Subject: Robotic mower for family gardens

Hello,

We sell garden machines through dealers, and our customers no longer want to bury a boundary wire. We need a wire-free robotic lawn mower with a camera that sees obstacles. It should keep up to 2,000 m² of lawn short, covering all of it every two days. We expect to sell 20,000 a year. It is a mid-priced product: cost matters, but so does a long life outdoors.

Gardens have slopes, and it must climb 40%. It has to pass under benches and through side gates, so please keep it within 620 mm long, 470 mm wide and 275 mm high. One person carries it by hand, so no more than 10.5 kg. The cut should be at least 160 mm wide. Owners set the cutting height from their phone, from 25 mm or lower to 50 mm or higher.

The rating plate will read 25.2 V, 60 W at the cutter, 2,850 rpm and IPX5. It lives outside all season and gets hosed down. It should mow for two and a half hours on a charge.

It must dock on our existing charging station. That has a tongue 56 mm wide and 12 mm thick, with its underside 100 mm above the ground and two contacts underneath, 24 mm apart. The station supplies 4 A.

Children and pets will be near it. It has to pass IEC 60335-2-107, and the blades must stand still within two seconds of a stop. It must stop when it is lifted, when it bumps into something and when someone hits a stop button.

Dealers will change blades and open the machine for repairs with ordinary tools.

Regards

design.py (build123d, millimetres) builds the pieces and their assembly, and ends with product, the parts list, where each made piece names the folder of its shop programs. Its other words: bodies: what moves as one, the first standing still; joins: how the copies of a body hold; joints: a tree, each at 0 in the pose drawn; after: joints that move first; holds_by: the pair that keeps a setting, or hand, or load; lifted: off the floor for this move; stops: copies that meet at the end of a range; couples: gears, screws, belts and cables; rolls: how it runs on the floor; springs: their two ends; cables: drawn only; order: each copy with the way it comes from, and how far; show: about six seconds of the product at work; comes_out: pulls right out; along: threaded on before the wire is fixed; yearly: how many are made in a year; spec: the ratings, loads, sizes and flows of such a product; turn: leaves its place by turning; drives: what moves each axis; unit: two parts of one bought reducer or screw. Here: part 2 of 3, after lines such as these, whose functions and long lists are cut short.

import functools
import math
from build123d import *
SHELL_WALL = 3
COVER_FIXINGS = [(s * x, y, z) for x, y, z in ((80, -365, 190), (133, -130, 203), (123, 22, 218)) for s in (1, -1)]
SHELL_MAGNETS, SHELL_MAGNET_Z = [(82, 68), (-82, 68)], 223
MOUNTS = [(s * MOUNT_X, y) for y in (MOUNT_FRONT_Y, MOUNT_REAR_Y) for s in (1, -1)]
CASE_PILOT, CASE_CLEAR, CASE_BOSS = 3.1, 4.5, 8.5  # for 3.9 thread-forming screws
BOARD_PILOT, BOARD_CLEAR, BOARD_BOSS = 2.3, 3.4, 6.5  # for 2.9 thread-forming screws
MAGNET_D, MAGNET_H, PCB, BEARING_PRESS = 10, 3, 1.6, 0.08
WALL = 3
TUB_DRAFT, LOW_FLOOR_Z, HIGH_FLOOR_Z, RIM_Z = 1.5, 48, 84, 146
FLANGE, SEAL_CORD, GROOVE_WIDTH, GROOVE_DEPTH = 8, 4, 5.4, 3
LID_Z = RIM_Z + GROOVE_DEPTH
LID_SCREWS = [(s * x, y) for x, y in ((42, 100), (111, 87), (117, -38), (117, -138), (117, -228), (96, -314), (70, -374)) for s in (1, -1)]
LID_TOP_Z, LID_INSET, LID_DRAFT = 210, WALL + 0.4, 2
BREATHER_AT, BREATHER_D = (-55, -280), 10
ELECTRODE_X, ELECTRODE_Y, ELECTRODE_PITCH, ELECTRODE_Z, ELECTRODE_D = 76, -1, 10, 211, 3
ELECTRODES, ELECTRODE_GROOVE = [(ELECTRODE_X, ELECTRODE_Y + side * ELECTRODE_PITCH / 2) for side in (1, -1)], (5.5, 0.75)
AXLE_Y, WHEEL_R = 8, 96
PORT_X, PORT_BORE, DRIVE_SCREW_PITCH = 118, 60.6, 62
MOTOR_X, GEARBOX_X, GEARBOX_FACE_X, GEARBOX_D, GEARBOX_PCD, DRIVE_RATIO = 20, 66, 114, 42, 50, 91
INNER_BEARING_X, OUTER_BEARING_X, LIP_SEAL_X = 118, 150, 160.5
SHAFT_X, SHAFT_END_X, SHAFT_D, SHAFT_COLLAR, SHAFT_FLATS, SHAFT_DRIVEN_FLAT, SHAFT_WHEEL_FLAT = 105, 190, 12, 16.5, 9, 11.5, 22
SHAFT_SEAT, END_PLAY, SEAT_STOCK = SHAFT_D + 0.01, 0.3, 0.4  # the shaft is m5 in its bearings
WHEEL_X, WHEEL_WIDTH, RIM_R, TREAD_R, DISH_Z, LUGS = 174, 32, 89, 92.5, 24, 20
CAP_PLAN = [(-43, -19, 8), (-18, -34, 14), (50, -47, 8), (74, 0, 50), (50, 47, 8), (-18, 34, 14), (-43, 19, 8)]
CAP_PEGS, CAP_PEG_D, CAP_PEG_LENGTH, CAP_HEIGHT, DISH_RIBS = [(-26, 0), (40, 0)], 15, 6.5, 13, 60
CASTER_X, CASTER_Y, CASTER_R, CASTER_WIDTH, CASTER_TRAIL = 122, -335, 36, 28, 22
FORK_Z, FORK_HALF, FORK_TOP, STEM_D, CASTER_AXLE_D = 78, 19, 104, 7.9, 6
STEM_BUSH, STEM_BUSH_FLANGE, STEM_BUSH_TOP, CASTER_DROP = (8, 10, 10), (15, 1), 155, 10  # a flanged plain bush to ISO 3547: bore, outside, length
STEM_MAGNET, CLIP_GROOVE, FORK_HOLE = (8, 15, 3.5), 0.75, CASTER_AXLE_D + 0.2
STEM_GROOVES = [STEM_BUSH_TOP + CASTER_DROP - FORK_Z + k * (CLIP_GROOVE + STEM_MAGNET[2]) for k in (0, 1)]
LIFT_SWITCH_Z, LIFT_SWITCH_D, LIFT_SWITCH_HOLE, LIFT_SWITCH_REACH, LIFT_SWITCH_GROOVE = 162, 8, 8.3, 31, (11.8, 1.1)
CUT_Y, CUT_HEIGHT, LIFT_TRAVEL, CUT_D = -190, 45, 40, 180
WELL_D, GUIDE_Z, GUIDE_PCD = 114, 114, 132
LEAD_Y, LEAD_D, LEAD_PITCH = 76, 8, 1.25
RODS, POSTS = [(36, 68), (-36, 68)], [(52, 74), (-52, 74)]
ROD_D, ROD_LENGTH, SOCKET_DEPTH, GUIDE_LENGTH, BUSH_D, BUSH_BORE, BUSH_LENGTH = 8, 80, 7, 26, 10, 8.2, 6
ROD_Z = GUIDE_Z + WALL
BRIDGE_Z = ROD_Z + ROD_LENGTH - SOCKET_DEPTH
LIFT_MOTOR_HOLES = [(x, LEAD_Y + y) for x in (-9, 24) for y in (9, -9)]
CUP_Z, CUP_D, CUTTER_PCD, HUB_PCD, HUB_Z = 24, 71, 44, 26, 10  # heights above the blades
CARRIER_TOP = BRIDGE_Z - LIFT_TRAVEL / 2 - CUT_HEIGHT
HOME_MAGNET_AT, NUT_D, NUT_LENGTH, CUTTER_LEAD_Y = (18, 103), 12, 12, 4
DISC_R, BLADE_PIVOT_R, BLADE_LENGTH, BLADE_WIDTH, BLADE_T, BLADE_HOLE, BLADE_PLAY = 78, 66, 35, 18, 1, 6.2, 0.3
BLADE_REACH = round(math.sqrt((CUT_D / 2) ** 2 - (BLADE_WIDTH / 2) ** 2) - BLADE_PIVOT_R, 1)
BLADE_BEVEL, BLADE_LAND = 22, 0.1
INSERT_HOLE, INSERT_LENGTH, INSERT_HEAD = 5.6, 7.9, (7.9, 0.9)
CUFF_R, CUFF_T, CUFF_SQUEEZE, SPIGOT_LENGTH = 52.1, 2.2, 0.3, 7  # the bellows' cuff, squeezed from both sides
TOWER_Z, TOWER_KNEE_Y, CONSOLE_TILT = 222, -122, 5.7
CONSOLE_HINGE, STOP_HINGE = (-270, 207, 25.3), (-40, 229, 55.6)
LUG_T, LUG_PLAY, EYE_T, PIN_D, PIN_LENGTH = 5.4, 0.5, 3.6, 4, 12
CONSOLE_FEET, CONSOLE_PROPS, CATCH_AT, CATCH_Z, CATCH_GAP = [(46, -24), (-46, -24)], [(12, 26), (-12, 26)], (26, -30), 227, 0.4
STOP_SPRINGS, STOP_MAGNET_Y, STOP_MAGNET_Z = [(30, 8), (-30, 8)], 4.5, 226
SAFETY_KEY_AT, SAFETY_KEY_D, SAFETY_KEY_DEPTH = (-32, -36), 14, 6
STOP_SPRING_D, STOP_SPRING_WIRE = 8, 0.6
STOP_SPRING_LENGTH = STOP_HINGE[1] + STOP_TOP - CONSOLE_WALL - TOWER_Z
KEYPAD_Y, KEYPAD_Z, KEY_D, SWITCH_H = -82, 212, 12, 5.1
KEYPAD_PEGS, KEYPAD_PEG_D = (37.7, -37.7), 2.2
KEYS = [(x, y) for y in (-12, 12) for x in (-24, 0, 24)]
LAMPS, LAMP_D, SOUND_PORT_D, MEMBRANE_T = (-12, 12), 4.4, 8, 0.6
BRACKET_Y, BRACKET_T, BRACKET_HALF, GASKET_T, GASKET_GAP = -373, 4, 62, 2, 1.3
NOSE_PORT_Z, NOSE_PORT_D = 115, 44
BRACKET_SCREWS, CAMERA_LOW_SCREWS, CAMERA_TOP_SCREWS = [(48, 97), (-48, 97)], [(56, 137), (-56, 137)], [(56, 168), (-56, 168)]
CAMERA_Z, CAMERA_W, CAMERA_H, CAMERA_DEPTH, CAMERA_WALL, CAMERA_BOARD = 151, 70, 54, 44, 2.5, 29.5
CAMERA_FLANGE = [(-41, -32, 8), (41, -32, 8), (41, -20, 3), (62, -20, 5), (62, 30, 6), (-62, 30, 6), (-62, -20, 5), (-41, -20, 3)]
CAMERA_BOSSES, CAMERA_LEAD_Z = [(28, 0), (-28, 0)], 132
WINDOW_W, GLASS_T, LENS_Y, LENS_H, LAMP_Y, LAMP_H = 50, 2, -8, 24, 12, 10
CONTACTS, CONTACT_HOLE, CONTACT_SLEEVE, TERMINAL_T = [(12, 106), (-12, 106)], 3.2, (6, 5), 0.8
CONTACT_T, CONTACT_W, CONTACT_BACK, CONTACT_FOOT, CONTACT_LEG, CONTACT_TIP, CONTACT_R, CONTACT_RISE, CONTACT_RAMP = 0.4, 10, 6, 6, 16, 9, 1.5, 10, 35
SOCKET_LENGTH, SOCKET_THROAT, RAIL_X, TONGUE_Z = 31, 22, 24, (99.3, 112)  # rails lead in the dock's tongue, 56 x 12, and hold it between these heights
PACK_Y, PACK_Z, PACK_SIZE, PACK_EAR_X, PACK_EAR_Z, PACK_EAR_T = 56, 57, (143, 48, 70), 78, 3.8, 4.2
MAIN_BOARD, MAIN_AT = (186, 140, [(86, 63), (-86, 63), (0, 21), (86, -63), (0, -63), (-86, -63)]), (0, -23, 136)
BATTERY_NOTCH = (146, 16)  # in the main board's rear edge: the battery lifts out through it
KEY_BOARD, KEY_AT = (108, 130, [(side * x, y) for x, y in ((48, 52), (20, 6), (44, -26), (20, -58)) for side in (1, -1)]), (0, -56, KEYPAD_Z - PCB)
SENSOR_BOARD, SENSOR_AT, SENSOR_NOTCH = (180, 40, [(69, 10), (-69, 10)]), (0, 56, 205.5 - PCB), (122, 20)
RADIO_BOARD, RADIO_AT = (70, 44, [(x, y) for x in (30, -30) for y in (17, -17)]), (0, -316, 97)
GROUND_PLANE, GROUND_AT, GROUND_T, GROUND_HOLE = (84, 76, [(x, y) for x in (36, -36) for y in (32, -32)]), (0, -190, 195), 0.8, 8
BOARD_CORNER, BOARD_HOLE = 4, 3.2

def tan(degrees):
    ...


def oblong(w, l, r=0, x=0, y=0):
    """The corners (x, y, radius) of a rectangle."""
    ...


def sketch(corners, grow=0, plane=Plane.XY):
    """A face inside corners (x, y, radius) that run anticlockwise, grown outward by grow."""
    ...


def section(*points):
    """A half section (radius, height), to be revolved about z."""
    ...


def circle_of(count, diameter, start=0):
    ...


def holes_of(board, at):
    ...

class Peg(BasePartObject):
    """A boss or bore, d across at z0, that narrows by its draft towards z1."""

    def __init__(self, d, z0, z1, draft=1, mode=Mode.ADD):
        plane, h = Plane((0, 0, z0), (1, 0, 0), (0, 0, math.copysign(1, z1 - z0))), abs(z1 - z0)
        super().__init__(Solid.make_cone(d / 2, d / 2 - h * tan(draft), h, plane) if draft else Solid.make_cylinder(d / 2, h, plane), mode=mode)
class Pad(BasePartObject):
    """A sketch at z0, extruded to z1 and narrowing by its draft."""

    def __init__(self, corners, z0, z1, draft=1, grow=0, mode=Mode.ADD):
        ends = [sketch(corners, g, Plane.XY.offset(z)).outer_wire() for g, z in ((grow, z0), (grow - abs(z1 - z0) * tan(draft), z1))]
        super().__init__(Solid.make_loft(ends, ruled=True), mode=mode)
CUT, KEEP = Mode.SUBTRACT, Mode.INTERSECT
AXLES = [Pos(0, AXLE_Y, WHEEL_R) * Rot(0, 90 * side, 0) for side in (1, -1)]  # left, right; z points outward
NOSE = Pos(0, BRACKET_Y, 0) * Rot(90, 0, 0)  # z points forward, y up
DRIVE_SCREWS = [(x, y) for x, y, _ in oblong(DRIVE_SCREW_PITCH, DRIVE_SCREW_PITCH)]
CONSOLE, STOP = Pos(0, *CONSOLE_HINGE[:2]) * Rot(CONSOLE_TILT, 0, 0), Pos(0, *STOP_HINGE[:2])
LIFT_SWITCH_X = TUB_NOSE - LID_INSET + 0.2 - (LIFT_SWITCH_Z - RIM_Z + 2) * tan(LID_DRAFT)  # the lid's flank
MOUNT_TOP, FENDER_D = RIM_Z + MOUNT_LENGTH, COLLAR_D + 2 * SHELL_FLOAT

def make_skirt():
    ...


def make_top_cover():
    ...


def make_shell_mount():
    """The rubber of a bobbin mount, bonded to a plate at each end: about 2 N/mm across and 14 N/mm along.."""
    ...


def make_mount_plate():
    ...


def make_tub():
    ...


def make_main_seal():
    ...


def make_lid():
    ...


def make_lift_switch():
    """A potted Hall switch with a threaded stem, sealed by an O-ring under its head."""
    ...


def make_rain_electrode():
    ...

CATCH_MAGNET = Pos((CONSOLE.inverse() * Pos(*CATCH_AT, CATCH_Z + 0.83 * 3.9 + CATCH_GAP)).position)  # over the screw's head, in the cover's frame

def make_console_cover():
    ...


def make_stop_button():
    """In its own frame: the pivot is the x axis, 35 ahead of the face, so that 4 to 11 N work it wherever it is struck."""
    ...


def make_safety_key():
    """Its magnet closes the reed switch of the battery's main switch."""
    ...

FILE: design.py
def make_stop_spring():
    with BuildPart() as spring:
        with BuildSketch():
            Circle(STOP_SPRING_D / 2)
            Circle(STOP_SPRING_D / 2 - STOP_SPRING_WIRE, mode=CUT)
        extrude(amount=STOP_SPRING_LENGTH)
    return spring.part


def make_keypad():
    """Translucent, with a light pipe over each lamp and a thin membrane over the buzzer. Its rim is pegged to the keypad board, which squeezes it against the lid as a seal.."""
    top, squeeze = TOWER_Z - WALL - KEYPAD_Z, 1
    with BuildPart() as keypad:
        Pad(oblong(78, 54, 6), 0, top + squeeze)
        Pad(oblong(73, 49, 3.5), top + squeeze, top, mode=CUT)
        Pad(oblong(73, 49, 3.5), 0, top - 1.4, mode=CUT)
        with Locations(*((x, 0) for x in KEYPAD_PEGS)):
            Peg(KEYPAD_PEG_D - 0.1, 0, -PCB - 1.4)
        with Locations(*KEYS):
            Peg(KEY_D, top, top + 5.5)
            Peg(KEY_D - 2.6, top - 1.4, top + 4, mode=CUT)
            Peg(3.6, top + 4, SWITCH_H + 0.2)
        Peg(SOUND_PORT_D + 1, top - 1.4, top - MEMBRANE_T, draft=20, mode=CUT)
        with Locations(*((x, 0) for x in LAMPS)):
            Peg(LAMP_D, top, top + WALL)
            Peg(LAMP_D, top, 2)
    return keypad.part


# ---------------------------------------------------------------- camera and charging socket
def make_nose_bracket():
    """z points forward and y up. It carries the camera, and the hood of the charging socket."""
    seat = BRACKET_T + GASKET_GAP
    with BuildPart() as bracket:
        Pad(oblong(2 * BRACKET_HALF, 113, 7, y=124.5), 0, BRACKET_T)
        Pad([(-60, 70, 12), (60, 70, 12), (60, 122, 0), (57, 122, 0), (57, 73, 9), (-57, 73, 9), (-57, 122, 0), (-60, 122, 0)], BRACKET_T, 35, draft=0.8)  # a tray that lines the nose opening
        Pad([(-39, 88, 6), (39, 88, 6), (39, 118, 0), (-39, 118, 0)], BRACKET_T, SOCKET_LENGTH)
        # the socket's mouth is bevelled, and two pairs of ramped rails set the tongue's height
        loft([sketch(oblong(w, h, 2, y=103.4), plane=Plane.XY.offset(z)) for w, h, z in ((64, 23.6, BRACKET_T), (64.6, 24.2, SOCKET_THROAT), (74.6, 24.6, SOCKET_LENGTH))], ruled=True, mode=CUT)
        for root, edge, way in ((90, TONGUE_Z[0], 1), (116.5, TONGUE_Z[1], -1)):
            levels = ((2.8, edge + 0.2 * way, BRACKET_T), (2.4, edge, SOCKET_THROAT), (2.2, edge - 3.6 * way, SOCKET_LENGTH - 0.5))
            for x in (RAIL_X, -RAIL_X):
                loft([sketch(oblong(w, abs(y - root), 0, x, (y + root) / 2), plane=Plane.XY.offset(z)) for w, y, z in levels], ruled=True)
        with Locations((35.5, 104.5), (-35.5, 104.5)):
            Pad(oblong(2.8, 21, 1), 0, SOCKET_THROAT, mode=CUT)  # the pillars are cored from behind
        with Locations(*((x + side * (CONTACT_W / 2 + 1.1), z) for x, z in CONTACTS for side in (1, -1))):
            Pad(oblong(1.8, 10), BRACKET_T, BRACKET_T + 3)  # ribs that keep the contacts square
        with Locations(*CAMERA_TOP_SCREWS, *CAMERA_LOW_SCREWS):
            Peg(CASE_BOSS, BRACKET_T, seat)  # pads that set the gasket's squeeze
        with Locations(*CAMERA_TOP_SCREWS):
            Peg(CASE_BOSS, 0, -8.5)
            Peg(CASE_PILOT, seat, -6.5, draft=0.6, mode=CUT)
        with BuildSketch():
            with Locations((0, NOSE_PORT_Z)):
                Circle(25.2)  # groove for O-ring 45 x 2
                Circle(22.5, mode=CUT)
        extrude(amount=1.5, mode=CUT)
        for places, d in (([*BRACKET_SCREWS, *CAMERA_LOW_SCREWS], CASE_CLEAR), (CONTACTS, CONTACT_SLEEVE[0])):
            with Locations(*places):
                Peg(d, 0, seat, draft=0, mode=CUT)
        Pad(oblong(14, 7, 3, y=CAMERA_LEAD_Z), BRACKET_T, 0, mode=CUT)  # the camera's plug passes here
    return bracket.part


CAMERA_HOLES = [(x, z - CAMERA_Z) for x, z in (*CAMERA_LOW_SCREWS, *CAMERA_TOP_SCREWS)]
CAMERA_ROOM = oblong(CAMERA_W - 2 * CAMERA_WALL, CAMERA_H - 2 * CAMERA_WALL, 5.5)
GASKET_PLAN = oblong(80, 60, 8, y=-1)


def make_camera_housing():
    with BuildPart() as housing:
        Pad(CAMERA_FLANGE, 0, WALL, draft=3)
        Pad(oblong(CAMERA_W, CAMERA_H, 8), WALL, CAMERA_DEPTH, draft=1.6)
        fillet(housing.faces().sort_by(Axis.Z)[-1].edges(), 2)
        Pad(oblong(58, 44, 5, y=-1.5), CAMERA_DEPTH, CAMERA_DEPTH + GLASS_T, draft=10)
        with Locations(*((side * 40, y) for side in (1, -1) for y in (4, 13, 22))):
            Pad(oblong(20, 3.6, 1.2), WALL, 33, draft=1.6)  # cooling fins
        Pad(CAMERA_ROOM, 0, CAMERA_DEPTH - CAMERA_WALL, draft=1.6, mode=CUT)
        with Locations(*((x + math.copysign(1, x), y) for x, y in CAMERA_BOSSES)):
            Pad(oblong(8, 6, 2.5), CAMERA_BOARD, CAMERA_DEPTH - 2, draft=-3)
        with Locations(*CAMERA_BOSSES):
            Peg(BOARD_PILOT + 0.3, CAMERA_BOARD, CAMERA_BOARD + 10, draft=1, mode=CUT)
        for y, h in ((LENS_Y, LENS_H), (LAMP_Y, LAMP_H)):
            Pad(oblong(WINDOW_W, h, 2, y=y), CAMERA_DEPTH, CAMERA_DEPTH + GLASS_T, draft=-5, grow=0.4, mode=CUT)
            Pad(oblong(WINDOW_W - 6, h - 4.5, 1.5, y=y), CAMERA_DEPTH, CAMERA_DEPTH - CAMERA_WALL, draft=6, mode=CUT)
        with Locations(*CAMERA_HOLES):
            Peg(CASE_CLEAR, WALL, 0, draft=-3, mode=CUT)
    return housing.part


def make_camera_gasket():
    """Self-adhesive closed-cell foam, squeezed by 35%.."""
    with BuildPart() as gasket:
        with BuildSketch():
            add(sketch(GASKET_PLAN))
            add(sketch(CAMERA_ROOM), mode=CUT)
        extrude(amount=GASKET_T)
    return gasket.part


def make_window(height):
    with BuildPart() as glass:
        with BuildSketch():
            RectangleRounded(WINDOW_W, height, 2)
        extrude(amount=GLASS_T)
    return glass.part


def make_camera_module():
    """Board, lens, lamp and processor of the bought vision module.."""
    with BuildPart() as module:
        extrude(sketch(oblong(62, 42, 5)), -PCB)
        Pad(oblong(36, 26, 2), -PCB, -9, draft=0)
        with Locations((0, LENS_Y)):
            Pad(oblong(17, 17, 1), 0, 5, draft=0)
            Peg(14, 5, 13.5, draft=0)
            Peg(9, 13.5, 12.5, draft=30, mode=CUT)
        Pad(oblong(36, 4, 1, y=LAMP_Y), 0, 11, draft=0)
        with Locations(*CAMERA_BOSSES):
            Peg(BOARD_HOLE, 0, -PCB, draft=0, mode=CUT)
    return module.part


def make_charging_contact():
    """A sprung leaf: foot, a leg that rises to a crest 2 proud of the rails, and a ramp for the dock's tongue.."""
    r = CONTACT_R + CONTACT_T / 2
    with BuildPart() as contact:
        with BuildSketch(Plane.XZ):
            with BuildLine():
                foot = Line((-CONTACT_BACK, CONTACT_T / 2), (CONTACT_FOOT, CONTACT_T / 2))
                heel = JernArc(foot @ 1, foot % 1, r, 90 + CONTACT_RISE)
                leg = PolarLine(heel @ 1, CONTACT_LEG, direction=heel % 1)
                knee = JernArc(leg @ 1, leg % 1, r, -CONTACT_RISE - CONTACT_RAMP)
                PolarLine(knee @ 1, CONTACT_TIP, direction=knee % 1)
            trace(line_width=CONTACT_T)
        extrude(amount=CONTACT_W / 2, both=True)
        Peg(CONTACT_HOLE, 0, CONTACT_T, draft=0, mode=CUT)
    return contact.part


def make_ring_terminal():
    with BuildPart() as terminal:
        Pad(oblong(6, 9, 2.9, y=1.5), 0, TERMINAL_T, draft=0)
        Peg(CONTACT_HOLE, 0, TERMINAL_T, draft=0, mode=CUT)
        with Locations(Pos(0, 0, 1.8) * Rot(-90, 0, 0)):
            Peg(3.4, 5.2, 11, draft=0)
    return terminal.part


# ---------------------------------------------------------------- wheel drives
def double_flat(play=0):
    with BuildSketch() as flats:
        Circle(SHAFT_D / 2 + play)
        Rectangle(2 * SHAFT_D, SHAFT_FLATS + 2 * play, mode=KEEP)
    return flats.sketch


# The seats for bearings 6201 and 6001: diameter, start and shoulder. The first is located both ways, the second has end play.
HOUSING_SEATS = [(32 - BEARING_PRESS, GEARBOX_FACE_X - PORT_X, 10), (28 - BEARING_PRESS, OUTER_BEARING_X - PORT_X - 1, OUTER_BEARING_X - PORT_X + 8 + END_PLAY)]
HOUSING_LEAD_IN, HOUSING_THROAT = 33, 28.1  # the 6001 just passes the 6201's shoulder


def make_drive_housing(stock=0):
    """z = 0 is the face that meets the tub."""
    (large, pilot, shoulder), (small, start, floor) = ((d / 2 - stock, *ends) for d, *ends in HOUSING_SEATS)
    seal, taper, throat = LIP_SEAL_X - PORT_X, stock / 3, HOUSING_THROAT / 2 - stock
    with BuildPart() as housing:
        Pad(oblong(DRIVE_SCREW_PITCH + 13, DRIVE_SCREW_PITCH + 13, 6.5), 0, 4)
        revolve(section((0, 4), (19.2, 4), (19, shoulder + 1), (17.4, shoulder + 5), (16.9, seal), (14.2, seal), (14, seal + 5.5), (0, seal + 5.5)), Axis.Z)
        with BuildPart() as gusset:
            Pad(oblong(72, 2.8), 4, 38, draft=0.6)
            Pad(oblong(2.8, 72), 4, 38, draft=0.6)
            revolve(section((0, 4), (35, 4), (16, 38), (0, 38)), Axis.Z, mode=KEEP)
        revolve(section((27.2, 0), (27.3, pilot), (29.6, pilot), (30.1, pilot + 1), (30.15, 0)), Axis.Z)
        Peg(38, 0, pilot)
        with PolarLocations(GEARBOX_PCD / 2, 4, 45):
            Peg(BOARD_BOSS, 0, pilot)
            Peg(BOARD_BOSS, 4, 7)
            Peg(BOARD_PILOT, pilot, pilot + 9, draft=0.6, mode=CUT)
        revolve(section((31, 0), (33.7, 0), (33.7, 1.5), (31, 1.5)), Axis.Z, mode=CUT)  # groove for O-ring 62 x 2
        revolve(section((0, pilot), (HOUSING_LEAD_IN / 2, pilot), (large, pilot + 1), (large - taper, shoulder), (throat, shoulder), (throat - 1.5 * taper, start), (small - 1.5 * taper, start + 1), (small - 2.2 * taper, floor),
                        (10, floor), (10, seal), (11, seal), (11, seal + 5), (11.4, seal + 5.5), (0, seal + 5.5)), Axis.Z, mode=CUT)
        with Locations(*DRIVE_SCREWS):
            Peg(CASE_CLEAR, 0, 4, draft=0, mode=CUT)
    return housing.part


SHAFT_LENGTH = SHAFT_END_X - SHAFT_X
SHAFT_COLLAR_Z = (INNER_BEARING_X + 10 - SHAFT_X, OUTER_BEARING_X - SHAFT_X)
SHAFT_TAP, SHAFT_DRILL = 14, 18


def make_wheel_shaft():
    r, (a, b) = SHAFT_SEAT / 2, SHAFT_COLLAR_Z
    with BuildPart() as shaft:
        revolve(section((0, 0), (r - 0.5, 0), (r, 0.5), (r, a), (SHAFT_COLLAR / 2, a), (SHAFT_COLLAR / 2, b), (r, b), (r, SHAFT_LENGTH - 0.5), (r - 0.5, SHAFT_LENGTH), (0, SHAFT_LENGTH)), Axis.Z)
        with Locations((0, SHAFT_FLATS / 2 + 2), (0, -SHAFT_FLATS / 2 - 2)):
            Pad(oblong(SHAFT_D, 4), 0, SHAFT_DRIVEN_FLAT, draft=0, mode=CUT)
            Pad(oblong(SHAFT_D, 4), SHAFT_LENGTH - SHAFT_WHEEL_FLAT, SHAFT_LENGTH, draft=0, mode=CUT)
        with Locations((0, 0, SHAFT_LENGTH)):
            Hole(2.5, SHAFT_TAP)
            Hole(2.1, SHAFT_DRILL)
    return shaft.part


def make_drive_stator():
    length = GEARBOX_X - MOTOR_X
    with BuildPart() as stator:
        revolve(section((0, 0), (GEARBOX_D / 2 - 2, 0), (GEARBOX_D / 2, 2), (GEARBOX_D / 2, length), (2.6, length), (2.6, length - 5), (12.5, length - 5), (12.5, 9), (2.6, 9), (2.6, 3), (0, 3)), Axis.Z)
    return stator.part


def make_drive_rotor():
    """Magnet, shaft and sun pinion."""
    length = GEARBOX_X - MOTOR_X
    with BuildPart() as rotor:
        revolve(section((0, 3.2), (2.5, 3.2), (2.5, 9.5), (12, 9.5), (12, length - 5.5), (2.5, length - 5.5), (2.5, length + 1), (5, length + 1), (5, length + 9), (0, length + 9)), Axis.Z)
    return rotor.part


def make_gearbox_case():
    face, r = GEARBOX_FACE_X - GEARBOX_X, GEARBOX_D / 2
    with BuildPart() as case:
        revolve(section((5.2, 0), (r, 0), (r, face - 3), (29, face - 3), (29, face), (15.93, face), (15.93, face + 3.8), (13, face + 3.8), (13, face), (10.1, face), (10.1, face - 4), (17.2, face - 4),
                        (17.2, 9.3), (5.2, 9.3)), Axis.Z)
        with PolarLocations(GEARBOX_PCD / 2, 4, 45):
            Peg(BOARD_CLEAR, face, face - 3, draft=0, mode=CUT)
    return case.part


def make_gearbox_output():
    """The planet carriers, with a socket for the wheel shaft's flats."""
    face = GEARBOX_FACE_X - GEARBOX_X
    with BuildPart() as output:
        revolve(section((0, 9.5), (17, 9.5), (17, face - 4.2), (10, face - 4.2), (10, face + 2), (0, face + 2)), Axis.Z)
        extrude(Pos(0, 0, SHAFT_X - GEARBOX_X - 0.5) * double_flat(0.03), 15, mode=CUT)
    return output.part


def make_wheel():
    """z points outward from the rim's inner edge."""
    seat, hub = SHAFT_END_X - WHEEL_X, SHAFT_END_X - SHAFT_WHEEL_FLAT - WHEEL_X
    with BuildPart() as wheel:
        revolve(section((0, hub), (8.6, hub), (8.9, seat - 3), (15.6, seat - 3), (15.9, DISH_Z - 3), (73.5, DISH_Z - 3), (78.5, WHEEL_WIDTH - 3), (RIM_R - 3.5, WHEEL_WIDTH - 3), (RIM_R - 3, 0), (RIM_R, 0),
                        (RIM_R - 0.5, WHEEL_WIDTH), (77, WHEEL_WIDTH), (72, DISH_Z), (13, DISH_Z), (12.7, seat), (0, seat)), Axis.Z)
        with BuildPart() as spokes:
            with PolarLocations(47.5, 6, 30):
                Pad(oblong(80, 2.2), WHEEL_WIDTH - 2, 2, draft=0.6)
            revolve(section((0, 0), (RIM_R, 0), (RIM_R, WHEEL_WIDTH - 2), (78, WHEEL_WIDTH - 2), (73, DISH_Z - 2), (15, DISH_Z - 2), (15, seat - 2), (0, seat - 2)), Axis.Z, mode=KEEP)
        # fine radial ribs, where the cap leaves the dish in view
        with BuildPart() as ribs:
            with PolarLocations(58, DISH_RIBS // 2 + 1, 84, 192, endpoint=True):
                Pad(oblong(24, 2), DISH_Z, DISH_Z + 1, draft=20)
        extrude(Pos(0, 0, hub) * double_flat(0.05), SHAFT_WHEEL_FLAT, mode=CUT)
        with Locations(*CAP_PEGS):
            Peg(CAP_PEG_D + 0.1, DISH_Z, DISH_Z - 3, draft=0, mode=CUT)
    return wheel.part


def make_tyre():
    middle = WHEEL_WIDTH / 2
    with BuildPart() as tyre:
        revolve(section((RIM_R, 0), (TREAD_R - 0.4, 0), (TREAD_R, middle), (TREAD_R - 0.4, WHEEL_WIDTH), (RIM_R - 0.5, WHEEL_WIDTH)), Axis.Z)
        for start, end in ((0, WHEEL_WIDTH - 1), (180 / LUGS, 1)):
            with PolarLocations(0, LUGS, start):
                Pad([(TREAD_R - 2, -4, 0), (WHEEL_R, -1.6, 0), (WHEEL_R, 1.6, 0), (TREAD_R - 2, 4, 0)], middle, end)
    return tyre.part


def peg_slits():
    return [Pad(slit, CAP_HEIGHT - 5, -CAP_PEG_LENGTH - 1, draft=-0.6, mode=Mode.PRIVATE) for slit in (oblong(CAP_PEG_D + 2.4, 1.6), oblong(1.6, CAP_PEG_D + 2.4))]


def cap_peg():
    """Four barbed fingers, which take about 40 N to push in and 120 N to pull out.."""
    r, top = CAP_PEG_D / 2, CAP_HEIGHT - 1.5
    with BuildPart(mode=Mode.PRIVATE) as peg:
        revolve(section((r - 1.3, -CAP_PEG_LENGTH), (r - 0.2, -CAP_PEG_LENGTH), (r + 0.5, -4.2), (r + 0.5, -3.6), (r, -3), (r, 0), (r + 0.5, 0), (r + 0.65, top), (r - 1.5, top)), Axis.Z)
        add(peg_slits(), mode=CUT)
    return peg.part


def make_wheel_cap():
    with BuildPart() as cap:
        Pad(CAP_PLAN, 0, 2, draft=1.5)
        Pad(CAP_PLAN, 2, CAP_HEIGHT, draft=24, grow=-0.3)
        Pad(CAP_PLAN, CAP_HEIGHT, CAP_HEIGHT - 1, draft=40, grow=-14, mode=CUT)
        Pad(CAP_PLAN, 0, CAP_HEIGHT - 2.8, draft=22, grow=-2.2, mode=CUT)
        with Locations(*CAP_PEGS):
            add(cap_peg())
    return cap.part


# ---------------------------------------------------------------- casters
def make_caster_fork():
    """z = 0 is the underside of its crown."""
    axle = CASTER_R - FORK_Z
    with BuildPart() as fork:
        extrude(sketch([(-14, 0, 0), (CASTER_TRAIL - 6, axle - 9, 7), (CASTER_TRAIL + 9, axle - 9, 7), (CASTER_TRAIL + 11, 0, 0)], plane=Plane.YZ), FORK_HALF, both=True)
        Pad(oblong(2 * FORK_HALF, 100), 0, axle - 10, draft=0.6, mode=KEEP)
        Pad(oblong(2 * FORK_HALF - 8.4, 100), 0, axle - 10, draft=-0.6, mode=CUT)
        Pad(oblong(2 * FORK_HALF, CASTER_TRAIL + 25, y=(CASTER_TRAIL - 3) / 2), 0, 4)
        top = FORK_TOP - FORK_Z
        with BuildPart():
            Pad(oblong(30, 2.6), 4, top - 4, draft=0.6)
            Pad(oblong(2.6, 42, y=8), 4, top - 4, draft=0.6)
            loft([sketch(oblong(31, 43, 0, 0, 8), plane=Plane.XY.offset(4)), sketch(oblong(13, 13), plane=Plane.XY.offset(top - 4))], mode=KEEP)
        Peg(15.5, 4, top - 1.5)
        Peg(12, top - 1.5, top)
        Peg(STEM_D, 0, top, draft=0, mode=CUT)
        with Locations((0, CASTER_TRAIL, axle)):
            Cylinder(FORK_HOLE / 2, 50, rotation=(0, 90, 0), mode=CUT)
    return fork.part


def pin_outline(d, head, groove_d, *grooves):
    """A headed pin with grooves for E-clips; z = 0 is under the head."""
    end = grooves[-1] + 3
    flanks = [point for z in grooves for point in ((d / 2, z), (groove_d / 2, z), (groove_d / 2, z + CLIP_GROOVE), (d / 2, z + CLIP_GROOVE))]
    return [(0, -2.4), (head / 2 - 0.5, -2.4), (head / 2, -1.9), (head / 2, 0), (d / 2, 0), *flanks, (d / 2, end - 0.5), (d / 2 - 0.5, end), (0, end)]


STEM_PIN = (STEM_D, 13, 6, *STEM_GROOVES)
AXLE_PIN = (CASTER_AXLE_D, 10, 5, 2 * FORK_HALF - 0.5)


def make_pin(sizes):
    with BuildPart() as pin:
        revolve(section(*pin_outline(*sizes)), Axis.Z)
    return pin.part


def make_caster_stem():
    """It turns and slides in two bushes. The fork's shoulder carries the weight; off the ground it drops to its lower clip, and takes its magnet past the lift switch."""
    return make_pin(STEM_PIN)


def make_stem_bush():
    """z = 0 is the outer face of its flange."""
    (bore, outside, length), (flange, flange_t) = STEM_BUSH, STEM_BUSH_FLANGE
    with BuildPart() as bush:
        revolve(section((bore / 2, 0.3), (bore / 2 + 0.3, 0), (flange / 2, 0), (flange / 2, flange_t), (outside / 2, flange_t), (outside / 2, length - 0.5), (outside / 2 - 0.3, length), (bore / 2, length)), Axis.Z)
    return bush.part


def make_caster_axle():
    return make_pin(AXLE_PIN)


def make_caster_wheel():
    half, hub = CASTER_WIDTH / 2, CASTER_WIDTH / 2 + 0.8
    with BuildPart() as wheel:
        with BuildSketch(Plane.XZ):
            with BuildLine():
                Polyline((CASTER_R - 1.6, half), (CASTER_R - 3.4, half), (CASTER_R - 3.6, 1.5), (6.3, 1.5), (6, hub), (CASTER_AXLE_D / 2 + 0.25, hub), (CASTER_AXLE_D / 2 + 0.1, 0))
                ThreePointArc((CASTER_R - 1.6, half), (CASTER_R - 0.5, half / 2), (CASTER_R, 0))
                mirror(about=Plane.XZ)
            make_face()
        revolve(axis=Axis.Z)
        with PolarLocations(19.2, 6):
            Pad(oblong(28, 2), 1.5, half - 2, draft=0.6)
            Pad(oblong(28, 2), -1.5, 2 - half, draft=0.6)
    return wheel.part


# ---------------------------------------------------------------- cutter and lift
def rod_sockets():
    """A hole and a slot, so that the rods take the spacing of the carrier's bushes."""
    with BuildSketch() as sockets:
        with Locations(RODS[0]):
            Circle((ROD_D + 0.05) / 2)
        with Locations(RODS[1]):
            SlotOverall(ROD_D + 0.7, ROD_D + 0.05)
    return sockets.sketch


def make_lift_guide():
    """Its spigot squeezes the bellows' cuff against the bore of the well. It carries the lift motor, the rods and the bridge; z = 0 is its underside."""
    top = BRIDGE_Z - GUIDE_Z
    with BuildPart() as guide:
        Pad([(-60, -54, 8), (-25, -62, 30), (25, -62, 30), (60, -54, 8), (62, LEAD_Y + 16, 10), (-62, LEAD_Y + 16, 10)], 0, WALL)
        spigot = CUFF_R + CUFF_SQUEEZE
        revolve(section((spigot - 2.8, 0), (spigot - 2.6, -SPIGOT_LENGTH), (spigot - 0.8, -SPIGOT_LENGTH), (spigot, 1.5 - SPIGOT_LENGTH), (spigot + 0.05, 0)), Axis.Z)
        Peg(CUP_D + 13, WALL, WALL + 5)
        Peg(CUP_D + 8, 0, WALL + 5, mode=CUT)
        with Locations(*RODS):
            Peg(13.5, WALL, WALL + SOCKET_DEPTH)
        extrude(Pos(0, 0, WALL) * rod_sockets(), SOCKET_DEPTH, mode=CUT)
        with Locations(*POSTS):
            Peg(11, top - 12, WALL, draft=-1)
            Peg(6.4, top - 14.5, 0, draft=-1, mode=CUT)
            Peg(CASE_BOSS, top, top - 12, draft=-1)
            Peg(CASE_PILOT, top, top - 12, draft=0.6, mode=CUT)
        with Locations(*((x + math.copysign(6, x), y - 28) for x, y in POSTS)):
            Pad(oblong(2.6, 80, y=-8), WALL, WALL + 14)
        for places, d in ((circle_of(4, GUIDE_PCD, 45), CASE_CLEAR), (LIFT_MOTOR_HOLES, BOARD_CLEAR), ([(0, LEAD_Y)], 9)):
            with Locations(*places):
                Peg(d, 0, WALL, draft=0, mode=CUT)
    return guide.part


def make_lift_bridge():
    with BuildPart() as bridge:
        Pad(oblong(117, 24, 7, y=LEAD_Y - 4), 0, WALL)
        Pad(oblong(62, 2.2, y=RODS[0][1]), WALL, SOCKET_DEPTH + 2)
        with Locations(*RODS):
            Peg(13.5, WALL, SOCKET_DEPTH + 2.8)
        extrude(rod_sockets(), SOCKET_DEPTH + END_PLAY, mode=CUT)
        with Locations((0, LEAD_Y)):
            Peg(10.5, WALL, 6)
            Peg(5.3, 0, 6, draft=0, mode=CUT)
        with Locations(*POSTS):
            Peg(CASE_CLEAR, 0, WALL, draft=0, mode=CUT)
    return bridge.part


def cable_notch():
    """The way for the cutter motor's cable, in the rim of its cup."""
    return Pad(oblong(14, 7, x=-36, y=CUTTER_LEAD_Y), CARRIER_TOP, CARRIER_TOP - 10, draft=4, mode=Mode.PRIVATE)

def make_motor_carrier():
    """z = 0 is the blades' plane."""
    top, bush, floor = CARRIER_TOP, CARRIER_TOP - GUIDE_LENGTH, CUP_Z + WALL
    with BuildPart() as carrier:
        Peg(CUP_D, CUP_Z, top - WALL, draft=-0.8)
        Pad([(-39, -39, 38), (39, -39, 38), (44, 77, 8), (24, 92, 6), (-24, 92, 6), (-44, 77, 8)], top - WALL, top)
        for x, y in RODS:
            Pad(oblong(2.6, 50, 0, x - math.copysign(4.5, x), y - 27), top - WALL, bush + 1, draft=0.6)
        Pad(oblong(2.6, 40, y=LEAD_Y - 26), top - WALL, top - NUT_LENGTH + 1, draft=0.6)
        Pad(oblong(62, 2.6, y=RODS[0][1] - 4), top - WALL, bush + 1, draft=0.6)
        with Locations(*RODS):
            Peg(14.5, top - WALL, bush)
            Peg(BUSH_D - 0.6, top, bush, draft=0.6, mode=CUT)
            Peg(BUSH_D - 0.09, top, top - BUSH_LENGTH, draft=0, mode=CUT)
            Peg(BUSH_D - 0.09, bush, bush + BUSH_LENGTH, draft=0, mode=CUT)
        with Locations((0, LEAD_Y)):
            Peg(NUT_D + 6, top - WALL, top - NUT_LENGTH)
            Peg(NUT_D - 0.06, top, top - NUT_LENGTH, draft=0, mode=CUT)
            Peg(NUT_D + 0.4, top, top - 4.5, mode=CUT)
        with Locations(HOME_MAGNET_AT):
            Pad(oblong(MAGNET_D + 6, 26, 4, y=-5), top - WALL, top)  # it reaches over the home sensor on the main board
            Peg(MAGNET_D + 4, top - WALL, top - 6)
            Peg(MAGNET_D + 0.1, top, top - MAGNET_H - 0.3, draft=0, mode=CUT)
        Peg(CUP_D - 5, floor, top, draft=-0.8, mode=CUT)
        revolve(section((26, floor), (26, floor - 1.5), (28.7, floor - 1.5), (28.7, floor)), Axis.Z, mode=CUT)  # groove for O-ring 52 x 2
        add(cable_notch(), mode=CUT)
        Peg(22.1, CUP_Z, floor, draft=0, mode=CUT)
        with PolarLocations(CUTTER_PCD / 2, 4, 45):
            Peg(CASE_CLEAR, CUP_Z, floor, draft=0, mode=CUT)
    return carrier.part


def make_guide_bush():
    with BuildPart() as bush:
        revolve(section((BUSH_BORE / 2, 0), (BUSH_D / 2, 0), (BUSH_D / 2, BUSH_LENGTH - 0.3), (BUSH_D / 2 - 0.3, BUSH_LENGTH), (BUSH_BORE / 2, BUSH_LENGTH)), Axis.Z)
    return bush.part


LEAD_Z = ROD_Z + 1
LEAD_HUB, LEAD_HUB_LENGTH, LEAD_RELIEF, LEAD_JOURNAL, LEAD_SOCKET, LEAD_SET_Z = 14, 14, (6.2, 3), (5, 6), (6, 11), 5.5
LEAD_SHOULDER = BRIDGE_Z - 0.4 - LEAD_Z


def make_lead_screw():
    r, hub, relief, journal = LEAD_D / 2, LEAD_HUB_LENGTH, LEAD_RELIEF[0] / 2, LEAD_JOURNAL[0] / 2
    end = LEAD_SHOULDER + LEAD_JOURNAL[1]
    with BuildPart() as screw:
        revolve(section((0, 0), (LEAD_HUB / 2, 0), (LEAD_HUB / 2, hub), (relief, hub), (relief, hub + LEAD_RELIEF[1]), (r, hub + LEAD_RELIEF[1]), (r, LEAD_SHOULDER - 0.8), (r - 0.8, LEAD_SHOULDER),
                        (journal, LEAD_SHOULDER), (journal, end - 0.5), (journal - 0.5, end), (0, end)), Axis.Z)
        Peg(LEAD_SOCKET[0], 0, LEAD_SOCKET[1], draft=0, mode=CUT)
        with Locations(Pos(0, 0, LEAD_SET_Z) * Rot(-90, 0, 0)):
            Peg(4, 0, LEAD_HUB, draft=0, mode=CUT)
    return screw.part


NUT_FLANGE = (16, 2)


def make_lead_nut():
    with BuildPart() as nut:
        revolve(section((LEAD_D / 2, -NUT_FLANGE[1]), (NUT_FLANGE[0] / 2, -NUT_FLANGE[1]), (NUT_FLANGE[0] / 2, 0), (NUT_D / 2, 0), (NUT_D / 2, NUT_LENGTH - 1), (NUT_D / 2 - 0.5, NUT_LENGTH - 0.5),
                        (LEAD_D / 2, NUT_LENGTH - 0.5)), Axis.Z)
    return nut.part


def make_lift_motor():
    """Worm gearbox, motor and encoder; z = 0 is its mounting face."""
    with BuildPart() as motor:
        extrude(sketch(oblong(46, 32, 3, 8, LEAD_Y)), -22)
        with Locations(Pos(0, LEAD_Y + 3, -13) * Rot(0, 90, 0)):
            Peg(24.4, 31, 62, draft=0)
            Peg(22, 62, 72, draft=0)
        with Locations(*LIFT_MOTOR_HOLES):
            Peg(3, 0, -7, draft=0, mode=CUT)
        with Locations((0, LEAD_Y)):
            Peg(6.1, 0, -20, draft=0, mode=CUT)
    return motor.part


def make_lift_motor_shaft():
    top = LEAD_Z + LEAD_SOCKET[1] - GUIDE_Z - 0.5
    with BuildPart() as shaft:
        Peg(5.98, -19.9, top, draft=0)
        Pad(oblong(6, 1, y=3), 3, top, draft=0, mode=CUT)
    return shaft.part


BELLOWS_FOLDS, RING_T, RING_STEP = 4, 4.2, 1.8


def make_bellows():
    """Drawn at the middle of its stroke; z = 0 is the blades' plane."""
    low, high, inner, outer, wall = CUP_Z - 2, GUIDE_Z - CUT_HEIGHT + 0.2, 40, 50, 2.3
    cuff = high - SPIGOT_LENGTH - 1
    step = (cuff - low - 4.7) / (2 * BELLOWS_FOLDS - 1)
    folds = [(outer if k % 2 else inner, low + 2.2 + k * step) for k in range(2 * BELLOWS_FOLDS)]
    with BuildPart() as bellows:
        revolve(section((27, low), (inner + wall, low), *((r + wall, z) for r, z in folds), (CUFF_R + CUFF_T, cuff), (CUFF_R + CUFF_T, high - 2), (WELL_D / 2 + 1, high - 2), (WELL_D / 2 + 1, high),
                        (CUFF_R, high), (CUFF_R, cuff), *folds[::-1], (27, low + 2.2)), Axis.Z)
    return bellows.part


def make_bellows_ring():
    """It clamps the bellows under the carrier, and makes a labyrinth with the hub and the disc's lip."""
    with BuildPart() as ring:
        revolve(section((8.7, 0), (8.6, -RING_T), (40.95, -RING_T), (41, -RING_STEP), (26.6, -RING_STEP), (26.5, 0)), Axis.Z)
        with PolarLocations(CUTTER_PCD / 2, 4, 45):
            Peg(CASE_CLEAR, 0, -RING_T, draft=0, mode=CUT)
    return ring.part


def make_cutter_stator():
    """z = 0 is its mounting face; two sealed 608 bearings and the Hall sensors are inside."""
    with BuildPart() as stator:
        revolve(section((4.1, -2.5), (11, -2.5), (11, 0), (30, 0), (30, 54), (28, 56), (0, 56), (0, 53), (4.1, 53), (4.1, 46), (17.5, 46), (17.5, 10), (4.1, 10)), Axis.Z)
        with PolarLocations(CUTTER_PCD / 2, 4, 45):
            Peg(4, 0, 7, draft=0, mode=CUT)
    return stator.part


HUB_FLOOR, HUB_TOP, HUB_SET_Z, HUB_FLANGE, HUB_BOSS, HUB_PILOT, SPINDLE_D = 0.5, 12, 3.5, (34, 7), 16, (12, 3), 8
HUB_SCREWS = circle_of(3, HUB_PCD, 30)


def make_cutter_rotor():
    end = HUB_Z + HUB_FLOOR - CUP_Z - WALL
    with BuildPart() as rotor:
        revolve(section((0, end), (3.99, end), (3.99, 10.3), (17, 10.3), (17, 45.7), (3.99, 45.7), (3.99, 52.8), (0, 52.8)), Axis.Z)
        Pad(oblong(8, 1, y=4), end, end + 11, draft=0, mode=CUT)
        Peg(4, end, end + 9, draft=0, mode=CUT)
    return rotor.part


def make_cutter_hub():
    """z = 0 is the face that the disc is screwed to."""
    with BuildPart() as hub:
        revolve(section((CASE_CLEAR / 2, -HUB_PILOT[1]), (HUB_PILOT[0] / 2 - 0.4, -HUB_PILOT[1]), (HUB_PILOT[0] / 2, 0.4 - HUB_PILOT[1]), (HUB_PILOT[0] / 2, 0), (HUB_FLANGE[0] / 2, 0), (HUB_FLANGE[0] / 2, HUB_FLANGE[1]),
                        (HUB_BOSS / 2, HUB_FLANGE[1]), (HUB_BOSS / 2, HUB_TOP), (SPINDLE_D / 2 + 0.4, HUB_TOP), (SPINDLE_D / 2, HUB_TOP - 0.4), (SPINDLE_D / 2, HUB_FLOOR), (CASE_CLEAR / 2, HUB_FLOOR)), Axis.Z)
        with Locations(*HUB_SCREWS):
            Peg(4, 0, HUB_FLANGE[1], draft=0, mode=CUT)
        with Locations(Pos(0, 0, HUB_SET_Z) * Rot(-90, 0, 0)):
            Peg(4, 0, HUB_FLANGE[0], draft=0, mode=CUT)
    return hub.part


def make_cutting_disc():
    """z = 0 is the blades' plane."""
    low, seat = 2, BLADE_T + BLADE_PLAY
    with BuildPart() as disc:
        revolve(section((HUB_PILOT[0] / 2 + 0.05, HUB_Z), (HUB_PILOT[0] / 2 + 0.05, HUB_Z - 3), (44, HUB_Z - 3), (56, low), (DISC_R - 1.5, low), (DISC_R, low + 1.5), (DISC_R + 0.2, HUB_Z), (DISC_R - 2.3, HUB_Z),
                        (DISC_R - 2.6, low + 3), (56.6, low + 3), (45.2, HUB_Z - 0.3), (44.8, CUP_Z - 3), (43.2, CUP_Z - 3), (42.9, HUB_Z)), Axis.Z)
        with PolarLocations(63, 4, 45):
            Pad(oblong(27, 2), low + 2.8, HUB_Z - 1)
        with PolarLocations(BLADE_PIVOT_R, 4):
            Peg(12.5, seat, low + 1, draft=-20)
            Peg(12.5, low + 2, seat + INSERT_LENGTH)
            Peg(INSERT_HOLE, seat, HUB_Z, draft=0, mode=CUT)  # for a headed heat-set insert M4, set in from above so that its head holds the blade
        with Locations(*HUB_SCREWS):
            Peg(CASE_CLEAR, HUB_Z, HUB_Z - 3, draft=0, mode=CUT)
    return disc.part


def make_blade():
    half, land = BLADE_WIDTH / 2, BLADE_LAND
    bevel = half - (BLADE_T - land) / tan(BLADE_BEVEL)
    with BuildPart() as blade:
        with BuildSketch(Plane.YZ.offset(BLADE_REACH)):
            Polygon((-half, 0), (half, 0), (half, land), (bevel, BLADE_T), (-bevel, BLADE_T), (-half, land), align=None)
        extrude(amount=-BLADE_LENGTH)
        Peg(BLADE_HOLE, 0, BLADE_T, draft=0, mode=CUT)
    return blade.part


BLADE_SCREW_HEAD, BLADE_SCREW_SHOULDER, BLADE_SCREW_NECK, BLADE_SCREW_THREAD, BLADE_SCREW_SOCKET = (9.5, 2.6), (6, BLADE_T + BLADE_PLAY), (3, 1.2), (4, 7), (3, 2)


def blade_screw_head():
    (head, high), (shoulder, seat) = BLADE_SCREW_HEAD, BLADE_SCREW_SHOULDER
    return [(0, -high), (head / 2 - 0.8, -high), (head / 2, 0.8 - high), (head / 2, 0), (shoulder / 2, 0), (shoulder / 2, seat)]


def make_blade_screw():
    """z = 0 is the face that the blade lies on."""
    high, seat, (neck, relief), (thread, length) = BLADE_SCREW_HEAD[1], BLADE_SCREW_SHOULDER[1], BLADE_SCREW_NECK, BLADE_SCREW_THREAD
    with BuildPart() as screw:
        revolve(section(*blade_screw_head(), (neck / 2, seat), (neck / 2, seat + relief), (thread / 2, seat + relief), (thread / 2, seat + length), (0, seat + length)), Axis.Z)
        with BuildSketch(Plane.XY.offset(-high)):
            RegularPolygon(BLADE_SCREW_SOCKET[0] / 2, 6, major_radius=False)
        extrude(amount=BLADE_SCREW_SOCKET[1], mode=CUT)
    return screw.part


# ---------------------------------------------------------------- battery and boards
def make_battery():
    """A cased pack of fourteen 18650 cells, with two ears."""
    width, depth, height = PACK_SIZE
    with BuildPart() as pack:
        extrude(sketch(oblong(width, depth, 10)), height)
        fillet(pack.faces().sort_by(Axis.Z)[-1].edges(), 2)
        Pad(oblong(2 * PACK_EAR_X + 12, 12, 3), PACK_EAR_Z, PACK_EAR_Z + PACK_EAR_T, draft=0)
        with Locations((PACK_EAR_X, 0), (-PACK_EAR_X, 0)):
            Peg(CASE_CLEAR, 0, height, draft=0, mode=CUT)
    return pack.part


def board_plan(board, notch=None):
    corners = oblong(board[0], board[1], BOARD_CORNER)
    if notch:
        x, y, low = notch[0] / 2, board[1] / 2, board[1] / 2 - notch[1]
        corners[3:3] = [(x, y, 2), (x, low, 2), (-x, low, 2), (-x, y, 2)]
    return sketch(corners)


def make_plate(board, thickness=PCB, holes=(), notch=None):
    with BuildPart() as plate:
        with BuildSketch():
            add(board_plan(board, notch))
            with Locations(*board[2]):
                Circle(BOARD_HOLE / 2, mode=CUT)
            for x, y, d in holes:
                with Locations((x, y)):
                    Circle(d / 2, mode=CUT)
        extrude(amount=thickness)
    return plate.part


def make_main_board():
    return make_plate(MAIN_BOARD, notch=BATTERY_NOTCH)


def make_keypad_board():
    return make_plate(KEY_BOARD, holes=[(x, KEYPAD_Y - KEY_AT[1], KEYPAD_PEG_D) for x in KEYPAD_PEGS])


def make_sensor_board():
    return make_plate(SENSOR_BOARD, notch=SENSOR_NOTCH)


def make_ground_plane():
    return make_plate(GROUND_PLANE, GROUND_T, [(0, 0, GROUND_HOLE)])


def make_radio_module():
    with BuildPart() as module:
        add(make_plate(RADIO_BOARD))
        for w, l, x, y in ((22, 17, -13, 0), (24, 24, 13, 0), (16, 5, 0, 18)):
            Pad(oblong(w, l, 0, x, y), PCB, PCB + 3, draft=0)
    return module.part


def make_antenna():
    with BuildPart() as antenna:
        Pad(oblong(50, 50, 5), 0, 5, draft=0)
        Pad(oblong(38, 38, 4), 5, 9, draft=0)
    return antenna.part


def make_breather():
    with BuildPart() as vent:
        r = BREATHER_D / 2
        revolve(section((0, -5), (7, -5), (8.5, -3.5), (8.5, 0), (r, 0), (r, WALL), (r + 0.5, WALL), (r - 0.6, WALL + 3), (r - 1.4, WALL + 3), (r - 1.4, -2), (0, -2)), Axis.Z)
    return vent.part


# ---------------------------------------------------------------- standard parts
def make_tapping_screw(d, length):
    r, head = d / 2, 0.95 * d
    with BuildPart() as screw:
        revolve(section((0, -length), (0.1 * d, -length), (r, 0.8 * d - length), (r, 0), (head, 0), (head, 0.48 * d), (0.63 * d, 0.83 * d), (0, 0.83 * d)), Axis.Z)
        with BuildSketch(Plane.XY.offset(0.83 * d)):
            Rectangle(d, 0.22 * d)
            Rectangle(0.22 * d, d)
        extrude(amount=-0.45 * d, mode=CUT)
    return screw.part


def make_button_screw(d, length, flange=0):
    """ISO 7380, or with a flange ISO 7380-2."""
    r, head, high = d / 2, 0.95 * d, 0.55 * d
    with BuildPart() as screw:
        revolve(section((0, -length), (0.39 * d, -length), (r, 0.12 * d - length), (r, 0), (head, 0), (head, 0.15 * high), (0.86 * d, 0.4 * high), (0.39 * d, high), (0, high)), Axis.Z)
        if flange:
            Peg(flange, 0, 0.2 * d, draft=0)
        with BuildSketch(Plane.XY.offset(high)):
            RegularPolygon({3: 2, 4: 2.5, 5: 3}[d] / 2, 6, major_radius=False)
        extrude(amount=-0.33 * d, mode=CUT)
    return screw.part


def make_set_screw(length):
    """ISO 4026 M4."""
    with BuildPart() as screw:
        revolve(section((0, -length), (1.55, -length), (2, 0.5 - length), (2, 0), (0, 0)), Axis.Z)
        with BuildSketch():
            RegularPolygon(1, 6, major_radius=False)
        extrude(amount=-1.5, mode=CUT)
    return screw.part


def make_nut(d, flats, height):
    with BuildPart() as nut:
        with BuildSketch():
            RegularPolygon(flats / 2, 6, major_radius=False)
            Circle(d / 2, mode=CUT)
        extrude(amount=height)
    return nut.part


def make_ring(bore, outside, height, edge=0):
    """Washers, bearing rings, seals and magnets."""
    with BuildPart() as ring:
        with BuildSketch():
            Circle(outside / 2)
            if bore:
                Circle(bore / 2, mode=CUT)
        extrude(amount=height)
        if edge:
            chamfer(ring.edges().filter_by(GeomType.CIRCLE), edge)
    return ring.part


def make_insert():
    """Headed heat-set insert M4. Its knurl, 6.3 across, melts into the wall of the hole, and is drawn at the hole's size."""
    r, (head, high) = INSERT_HOLE / 2, INSERT_HEAD
    with BuildPart() as insert:
        revolve(section((2, 0), (r, 0), (r, INSERT_LENGTH), (head / 2, INSERT_LENGTH), (head / 2, INSERT_LENGTH + high), (2, INSERT_LENGTH + high)), Axis.Z)
    return insert.part


def make_dowel(d, length):
    with BuildPart() as dowel:
        Peg(d, 0, length, draft=0)
        chamfer(dowel.edges().filter_by(GeomType.CIRCLE), d / 10)
    return dowel.part


def make_e_clip(groove, outside):
    """DIN 6799."""
    with BuildPart() as clip:
        with BuildSketch():
            Circle(outside / 2)
            Circle(groove / 2, mode=CUT)
            with Locations((outside / 2, 0)):
                Rectangle(outside, 0.85 * groove, mode=CUT)
        extrude(amount=0.7)
    return clip.part


def make_o_ring(bore, cord):
    with BuildPart() as ring:
        Torus((bore + cord) / 2, cord / 2)
    return ring.part


# ---------------------------------------------------------------- the assembly
def at(places, z, turn=Location()):
    return [Pos(x, y, z) * turn for x, y in places]


def each(frames, *places):
    return [frame * place for frame in frames for place in places]


def up(z):
    return Pos(0, 0, z)


OVER = Rot(180, 0, 0)
SIDEWAYS = Rot(-90, 0, 0)  # z points to the rear
CASTERS = [Pos(side * CASTER_X, CASTER_Y, 0) for side in (1, -1)]
CASTER_AXLES = each(CASTERS, Pos(0, CASTER_TRAIL, CASTER_R) * Rot(0, 90, 0))
WELL, CUTTER = Pos(0, CUT_Y, 0), Pos(0, CUT_Y, CUT_HEIGHT)
LEAD = WELL * Pos(0, LEAD_Y, 0) * Rot(0, 0, -30)  # its set screw faces past the main board's tower
BLADES = [CUTTER * Rot(0, 0, 90 * k) * Pos(BLADE_PIVOT_R, 0, 0) for k in range(4)]
CAMERA = NOSE * Pos(0, CAMERA_Z, BRACKET_T + GASKET_GAP)
HINGE_PINS = [Pos(0, y, z) * Rot(0, 90 * side, 0) * up(start) for (y, z, _), start in ((CONSOLE_HINGE, CONSOLE_HINGE[2] - 1), (STOP_HINGE, STOP_HINGE[2] + LUG_T - PIN_LENGTH)) for side in (1, -1)]
LIFT_SWITCHES = [Pos(side * LIFT_SWITCH_X, CASTER_Y, LIFT_SWITCH_Z) * Rot(0, (90 - LID_DRAFT) * side, 0) for side in (1, -1)]
SLEEVES = each([NOSE], *at(CONTACTS, BRACKET_T - CONTACT_SLEEVE[1]))
TERMINALS = each(SLEEVES, Rot(0, 180, 0))

if __name__ == "__main__":
    case_screw, long_screw, board_screw = make_tapping_screw(3.9, 13), make_tapping_screw(3.9, 19), make_tapping_screw(2.9, 9.5)
    magnet, mount_plate, mount_screw = make_ring(0, MAGNET_D, MAGNET_H), make_mount_plate(), make_button_screw(4, 8, 9.4)

    def copies(piece, places):
        return [place * piece for place in places]

    assembly = Compound(children=[
        Location() * make_tub(),  # Tub-1
        Location() * make_lid(),  # Lid-1
        up(RIM_Z + GROOVE_DEPTH / 2) * make_main_seal(),  # Main seal-1
        *copies(case_screw, at(LID_SCREWS, LID_Z + WALL)),  # Lid screw
        Pos(*BREATHER_AT, HIGH_FLOOR_Z) * make_breather(),  # Breather-1
        *copies(make_rain_electrode(), at(ELECTRODES, ELECTRODE_Z)),  # Rain electrode
        *copies(make_o_ring(3, 1), at(ELECTRODES, ELECTRODE_Z - ELECTRODE_GROOVE[1] / 2)),  # Electrode seal
        *copies(make_lift_switch(), LIFT_SWITCHES),  # Lift switch
        *copies(make_o_ring(8, 1.5), each(LIFT_SWITCHES, up(LIFT_SWITCH_GROOVE[1] / 2))),  # Switch seal
        *copies(make_nut(LIFT_SWITCH_D, 13, 4), each(LIFT_SWITCHES, up(-WALL) * OVER)),  # Switch nut
        Location() * make_skirt(),  # Skirt-1
        Location() * make_top_cover(),  # Top cover-1
        *copies(board_screw, [Pos(x, y, z - SHELL_WALL) * OVER for x, y, z in COVER_FIXINGS]),  # Cover screw
        *copies(magnet, at(SHELL_MAGNETS, SHELL_MAGNET_Z)),  # Shell magnet
        *copies(make_shell_mount(), at(MOUNTS, RIM_Z)),  # Shell mount
        *copies(mount_plate, [*at(MOUNTS, RIM_Z), *at(MOUNTS, MOUNT_TOP, OVER)]),  # Mount plate
        *copies(mount_screw, [*at(MOUNTS, RIM_Z - WALL, OVER), *at(MOUNTS, MOUNT_TOP + SHELL_WALL)]),  # Mount screw, locking patch
        CONSOLE * make_console_cover(),  # Console cover-1
        CONSOLE * CATCH_MAGNET * magnet,  # Catch magnet-1
        Pos(*CATCH_AT, CATCH_Z) * make_tapping_screw(3.9, 9.5),  # Catch screw-1
        Pos(*SAFETY_KEY_AT, TOWER_Z) * make_safety_key(),  # Safety key-1
        Pos(*SAFETY_KEY_AT, TOWER_Z - SAFETY_KEY_DEPTH + 0.2) * magnet,  # Key magnet-1
        STOP * make_stop_button(),  # Stop button-1
        Pos(0, STOP_MAGNET_Y, STOP_MAGNET_Z) * magnet,  # Stop magnet-1
        *copies(make_stop_spring(), at(STOP_SPRINGS, TOWER_Z)),  # Stop spring
        *copies(make_dowel(PIN_D + 0.03, PIN_LENGTH), HINGE_PINS),  # Hinge pin
        Pos(0, KEYPAD_Y, KEYPAD_Z) * make_keypad(),  # Keypad-1
        Pos(*KEY_AT) * make_keypad_board(),  # Keypad board-1
        Pos(*SENSOR_AT) * make_sensor_board(),  # Sensor board-1
        Pos(*GROUND_AT) * make_ground_plane(),  # Ground plane-1
        Pos(*GROUND_AT) * up(GROUND_T) * make_antenna(),  # Satellite antenna-1
        *copies(board_screw, [place for board, where in ((KEY_BOARD, KEY_AT), (SENSOR_BOARD, SENSOR_AT), (GROUND_PLANE, GROUND_AT)) for place in at(holes_of(board, where), where[2], OVER)]),  # Roof screw
        Pos(*MAIN_AT) * make_main_board(),  # Main board-1
        Pos(*RADIO_AT) * make_radio_module(),  # Radio module-1
        *copies(board_screw, [place for board, where in ((MAIN_BOARD, MAIN_AT), (RADIO_BOARD, RADIO_AT)) for place in at(holes_of(board, where), where[2] + PCB)]),  # Board screw
        Pos(0, PACK_Y, PACK_Z) * make_battery(),  # Battery-1
        *copies(case_screw, at([(PACK_EAR_X, PACK_Y), (-PACK_EAR_X, PACK_Y)], PACK_Z + PACK_EAR_Z + PACK_EAR_T)),  # Battery screw
        NOSE * make_nose_bracket(),  # Nose bracket-1
        NOSE * Pos(0, NOSE_PORT_Z, 0.75) * make_o_ring(45, 2),  # Nose seal-1
        *copies(case_screw, each([NOSE], *at(BRACKET_SCREWS, BRACKET_T))),  # Bracket screw
        *copies(make_charging_contact(), each([NOSE], *at(CONTACTS, BRACKET_T, Rot(0, 0, -90)))),  # Charging contact
        *copies(make_button_screw(3, 12), each([NOSE], *at(CONTACTS, BRACKET_T + CONTACT_T))),  # Contact screw
        *copies(make_ring(CONTACT_HOLE, *CONTACT_SLEEVE), SLEEVES),  # Contact sleeve
        *copies(make_ring_terminal(), TERMINALS),  # Ring terminal
        *copies(make_ring(3.2, 7, 0.5), each(TERMINALS, up(TERMINAL_T))),  # Contact washer
        *copies(make_nut(3, 5.5, 2.4), each(TERMINALS, up(TERMINAL_T + 0.5))),  # Contact nut
        CAMERA * make_camera_housing(),  # Camera housing-1
        CAMERA * up(-GASKET_GAP) * make_camera_gasket(),  # Camera gasket-1
        CAMERA * Pos(0, LENS_Y, CAMERA_DEPTH) * make_window(LENS_H),  # Camera window-1
        CAMERA * Pos(0, LAMP_Y, CAMERA_DEPTH) * make_window(LAMP_H),  # Lamp window-1
        CAMERA * up(CAMERA_BOARD) * make_camera_module(),  # Camera module-1
        *copies(board_screw, each([CAMERA], *at(CAMERA_BOSSES, CAMERA_BOARD - PCB, OVER))),  # Module screw
        *copies(long_screw, each([CAMERA], *at(CAMERA_HOLES[:2], WALL))),  # Long camera screw
        *copies(case_screw, each([CAMERA], *at(CAMERA_HOLES[2:], WALL))),  # Camera screw
        *copies(make_drive_housing(), each(AXLES, up(PORT_X))),  # Drive housing
        *copies(make_o_ring(62, 2), each(AXLES, up(PORT_X + 0.75))),  # Drive seal
        *copies(case_screw, each(AXLES, *at(DRIVE_SCREWS, PORT_X + 4))),  # Drive screw
        *copies(make_drive_stator(), each(AXLES, up(MOTOR_X))),  # Drive stator
        *copies(make_drive_rotor(), each(AXLES, up(MOTOR_X))),  # Drive rotor
        *copies(make_gearbox_case(), each(AXLES, up(GEARBOX_X))),  # Gearbox case
        *copies(make_gearbox_output(), each(AXLES, up(GEARBOX_X))),  # Gearbox output
        *copies(board_screw, each(AXLES, *at(circle_of(4, GEARBOX_PCD, 45), GEARBOX_FACE_X - 3, OVER))),  # Gearbox screw
        *copies(make_wheel_shaft(), each(AXLES, up(SHAFT_X))),  # Wheel shaft
        *copies(make_ring(12, 18.4, 10, 0.6), each(AXLES, up(INNER_BEARING_X))),  # Inboard bearing inner ring
        *copies(make_ring(19, 32, 10, 0.6), each(AXLES, up(INNER_BEARING_X))),  # Inboard bearing outer ring
        *copies(make_ring(12, 17.1, 8, 0.3), each(AXLES, up(OUTER_BEARING_X))),  # Outboard bearing inner ring
        *copies(make_ring(17.7, 28, 8, 0.3), each(AXLES, up(OUTER_BEARING_X))),  # Outboard bearing outer ring
        *copies(make_ring(12, 22.2, 5), each(AXLES, up(LIP_SEAL_X))),  # Lip seal
        *copies(make_wheel(), each(AXLES, up(WHEEL_X))),  # Wheel
        *copies(make_tyre(), each(AXLES, up(WHEEL_X))),  # Tyre
        *copies(make_wheel_cap(), each(AXLES, up(WHEEL_X + DISH_Z))),  # Wheel cap
        *copies(make_ring(5.3, 15, 1.2), each(AXLES, up(SHAFT_END_X))),  # Hub washer
        *copies(make_button_screw(5, 12), each(AXLES, up(SHAFT_END_X + 1.2))),  # Hub screw, thread lock
        *copies(make_caster_fork(), each(CASTERS, up(FORK_Z))),  # Caster fork
        *copies(make_caster_stem(), each(CASTERS, up(FORK_Z))),  # Caster stem
        *copies(make_stem_bush(), each(CASTERS, up(FORK_TOP), up(STEM_BUSH_TOP) * OVER)),  # Stem bush
        *copies(make_e_clip(6, 12), each(CASTERS, *(up(FORK_Z + z) for z in STEM_GROOVES))),  # Stem clip
        *copies(make_ring(*STEM_MAGNET), each(CASTERS, up(FORK_Z + STEM_GROOVES[0] + 0.7))),  # Stem magnet
        *copies(make_caster_wheel(), CASTER_AXLES),  # Caster wheel
        *copies(make_caster_axle(), each(CASTER_AXLES, up(0.35 - FORK_HALF))),  # Caster axle
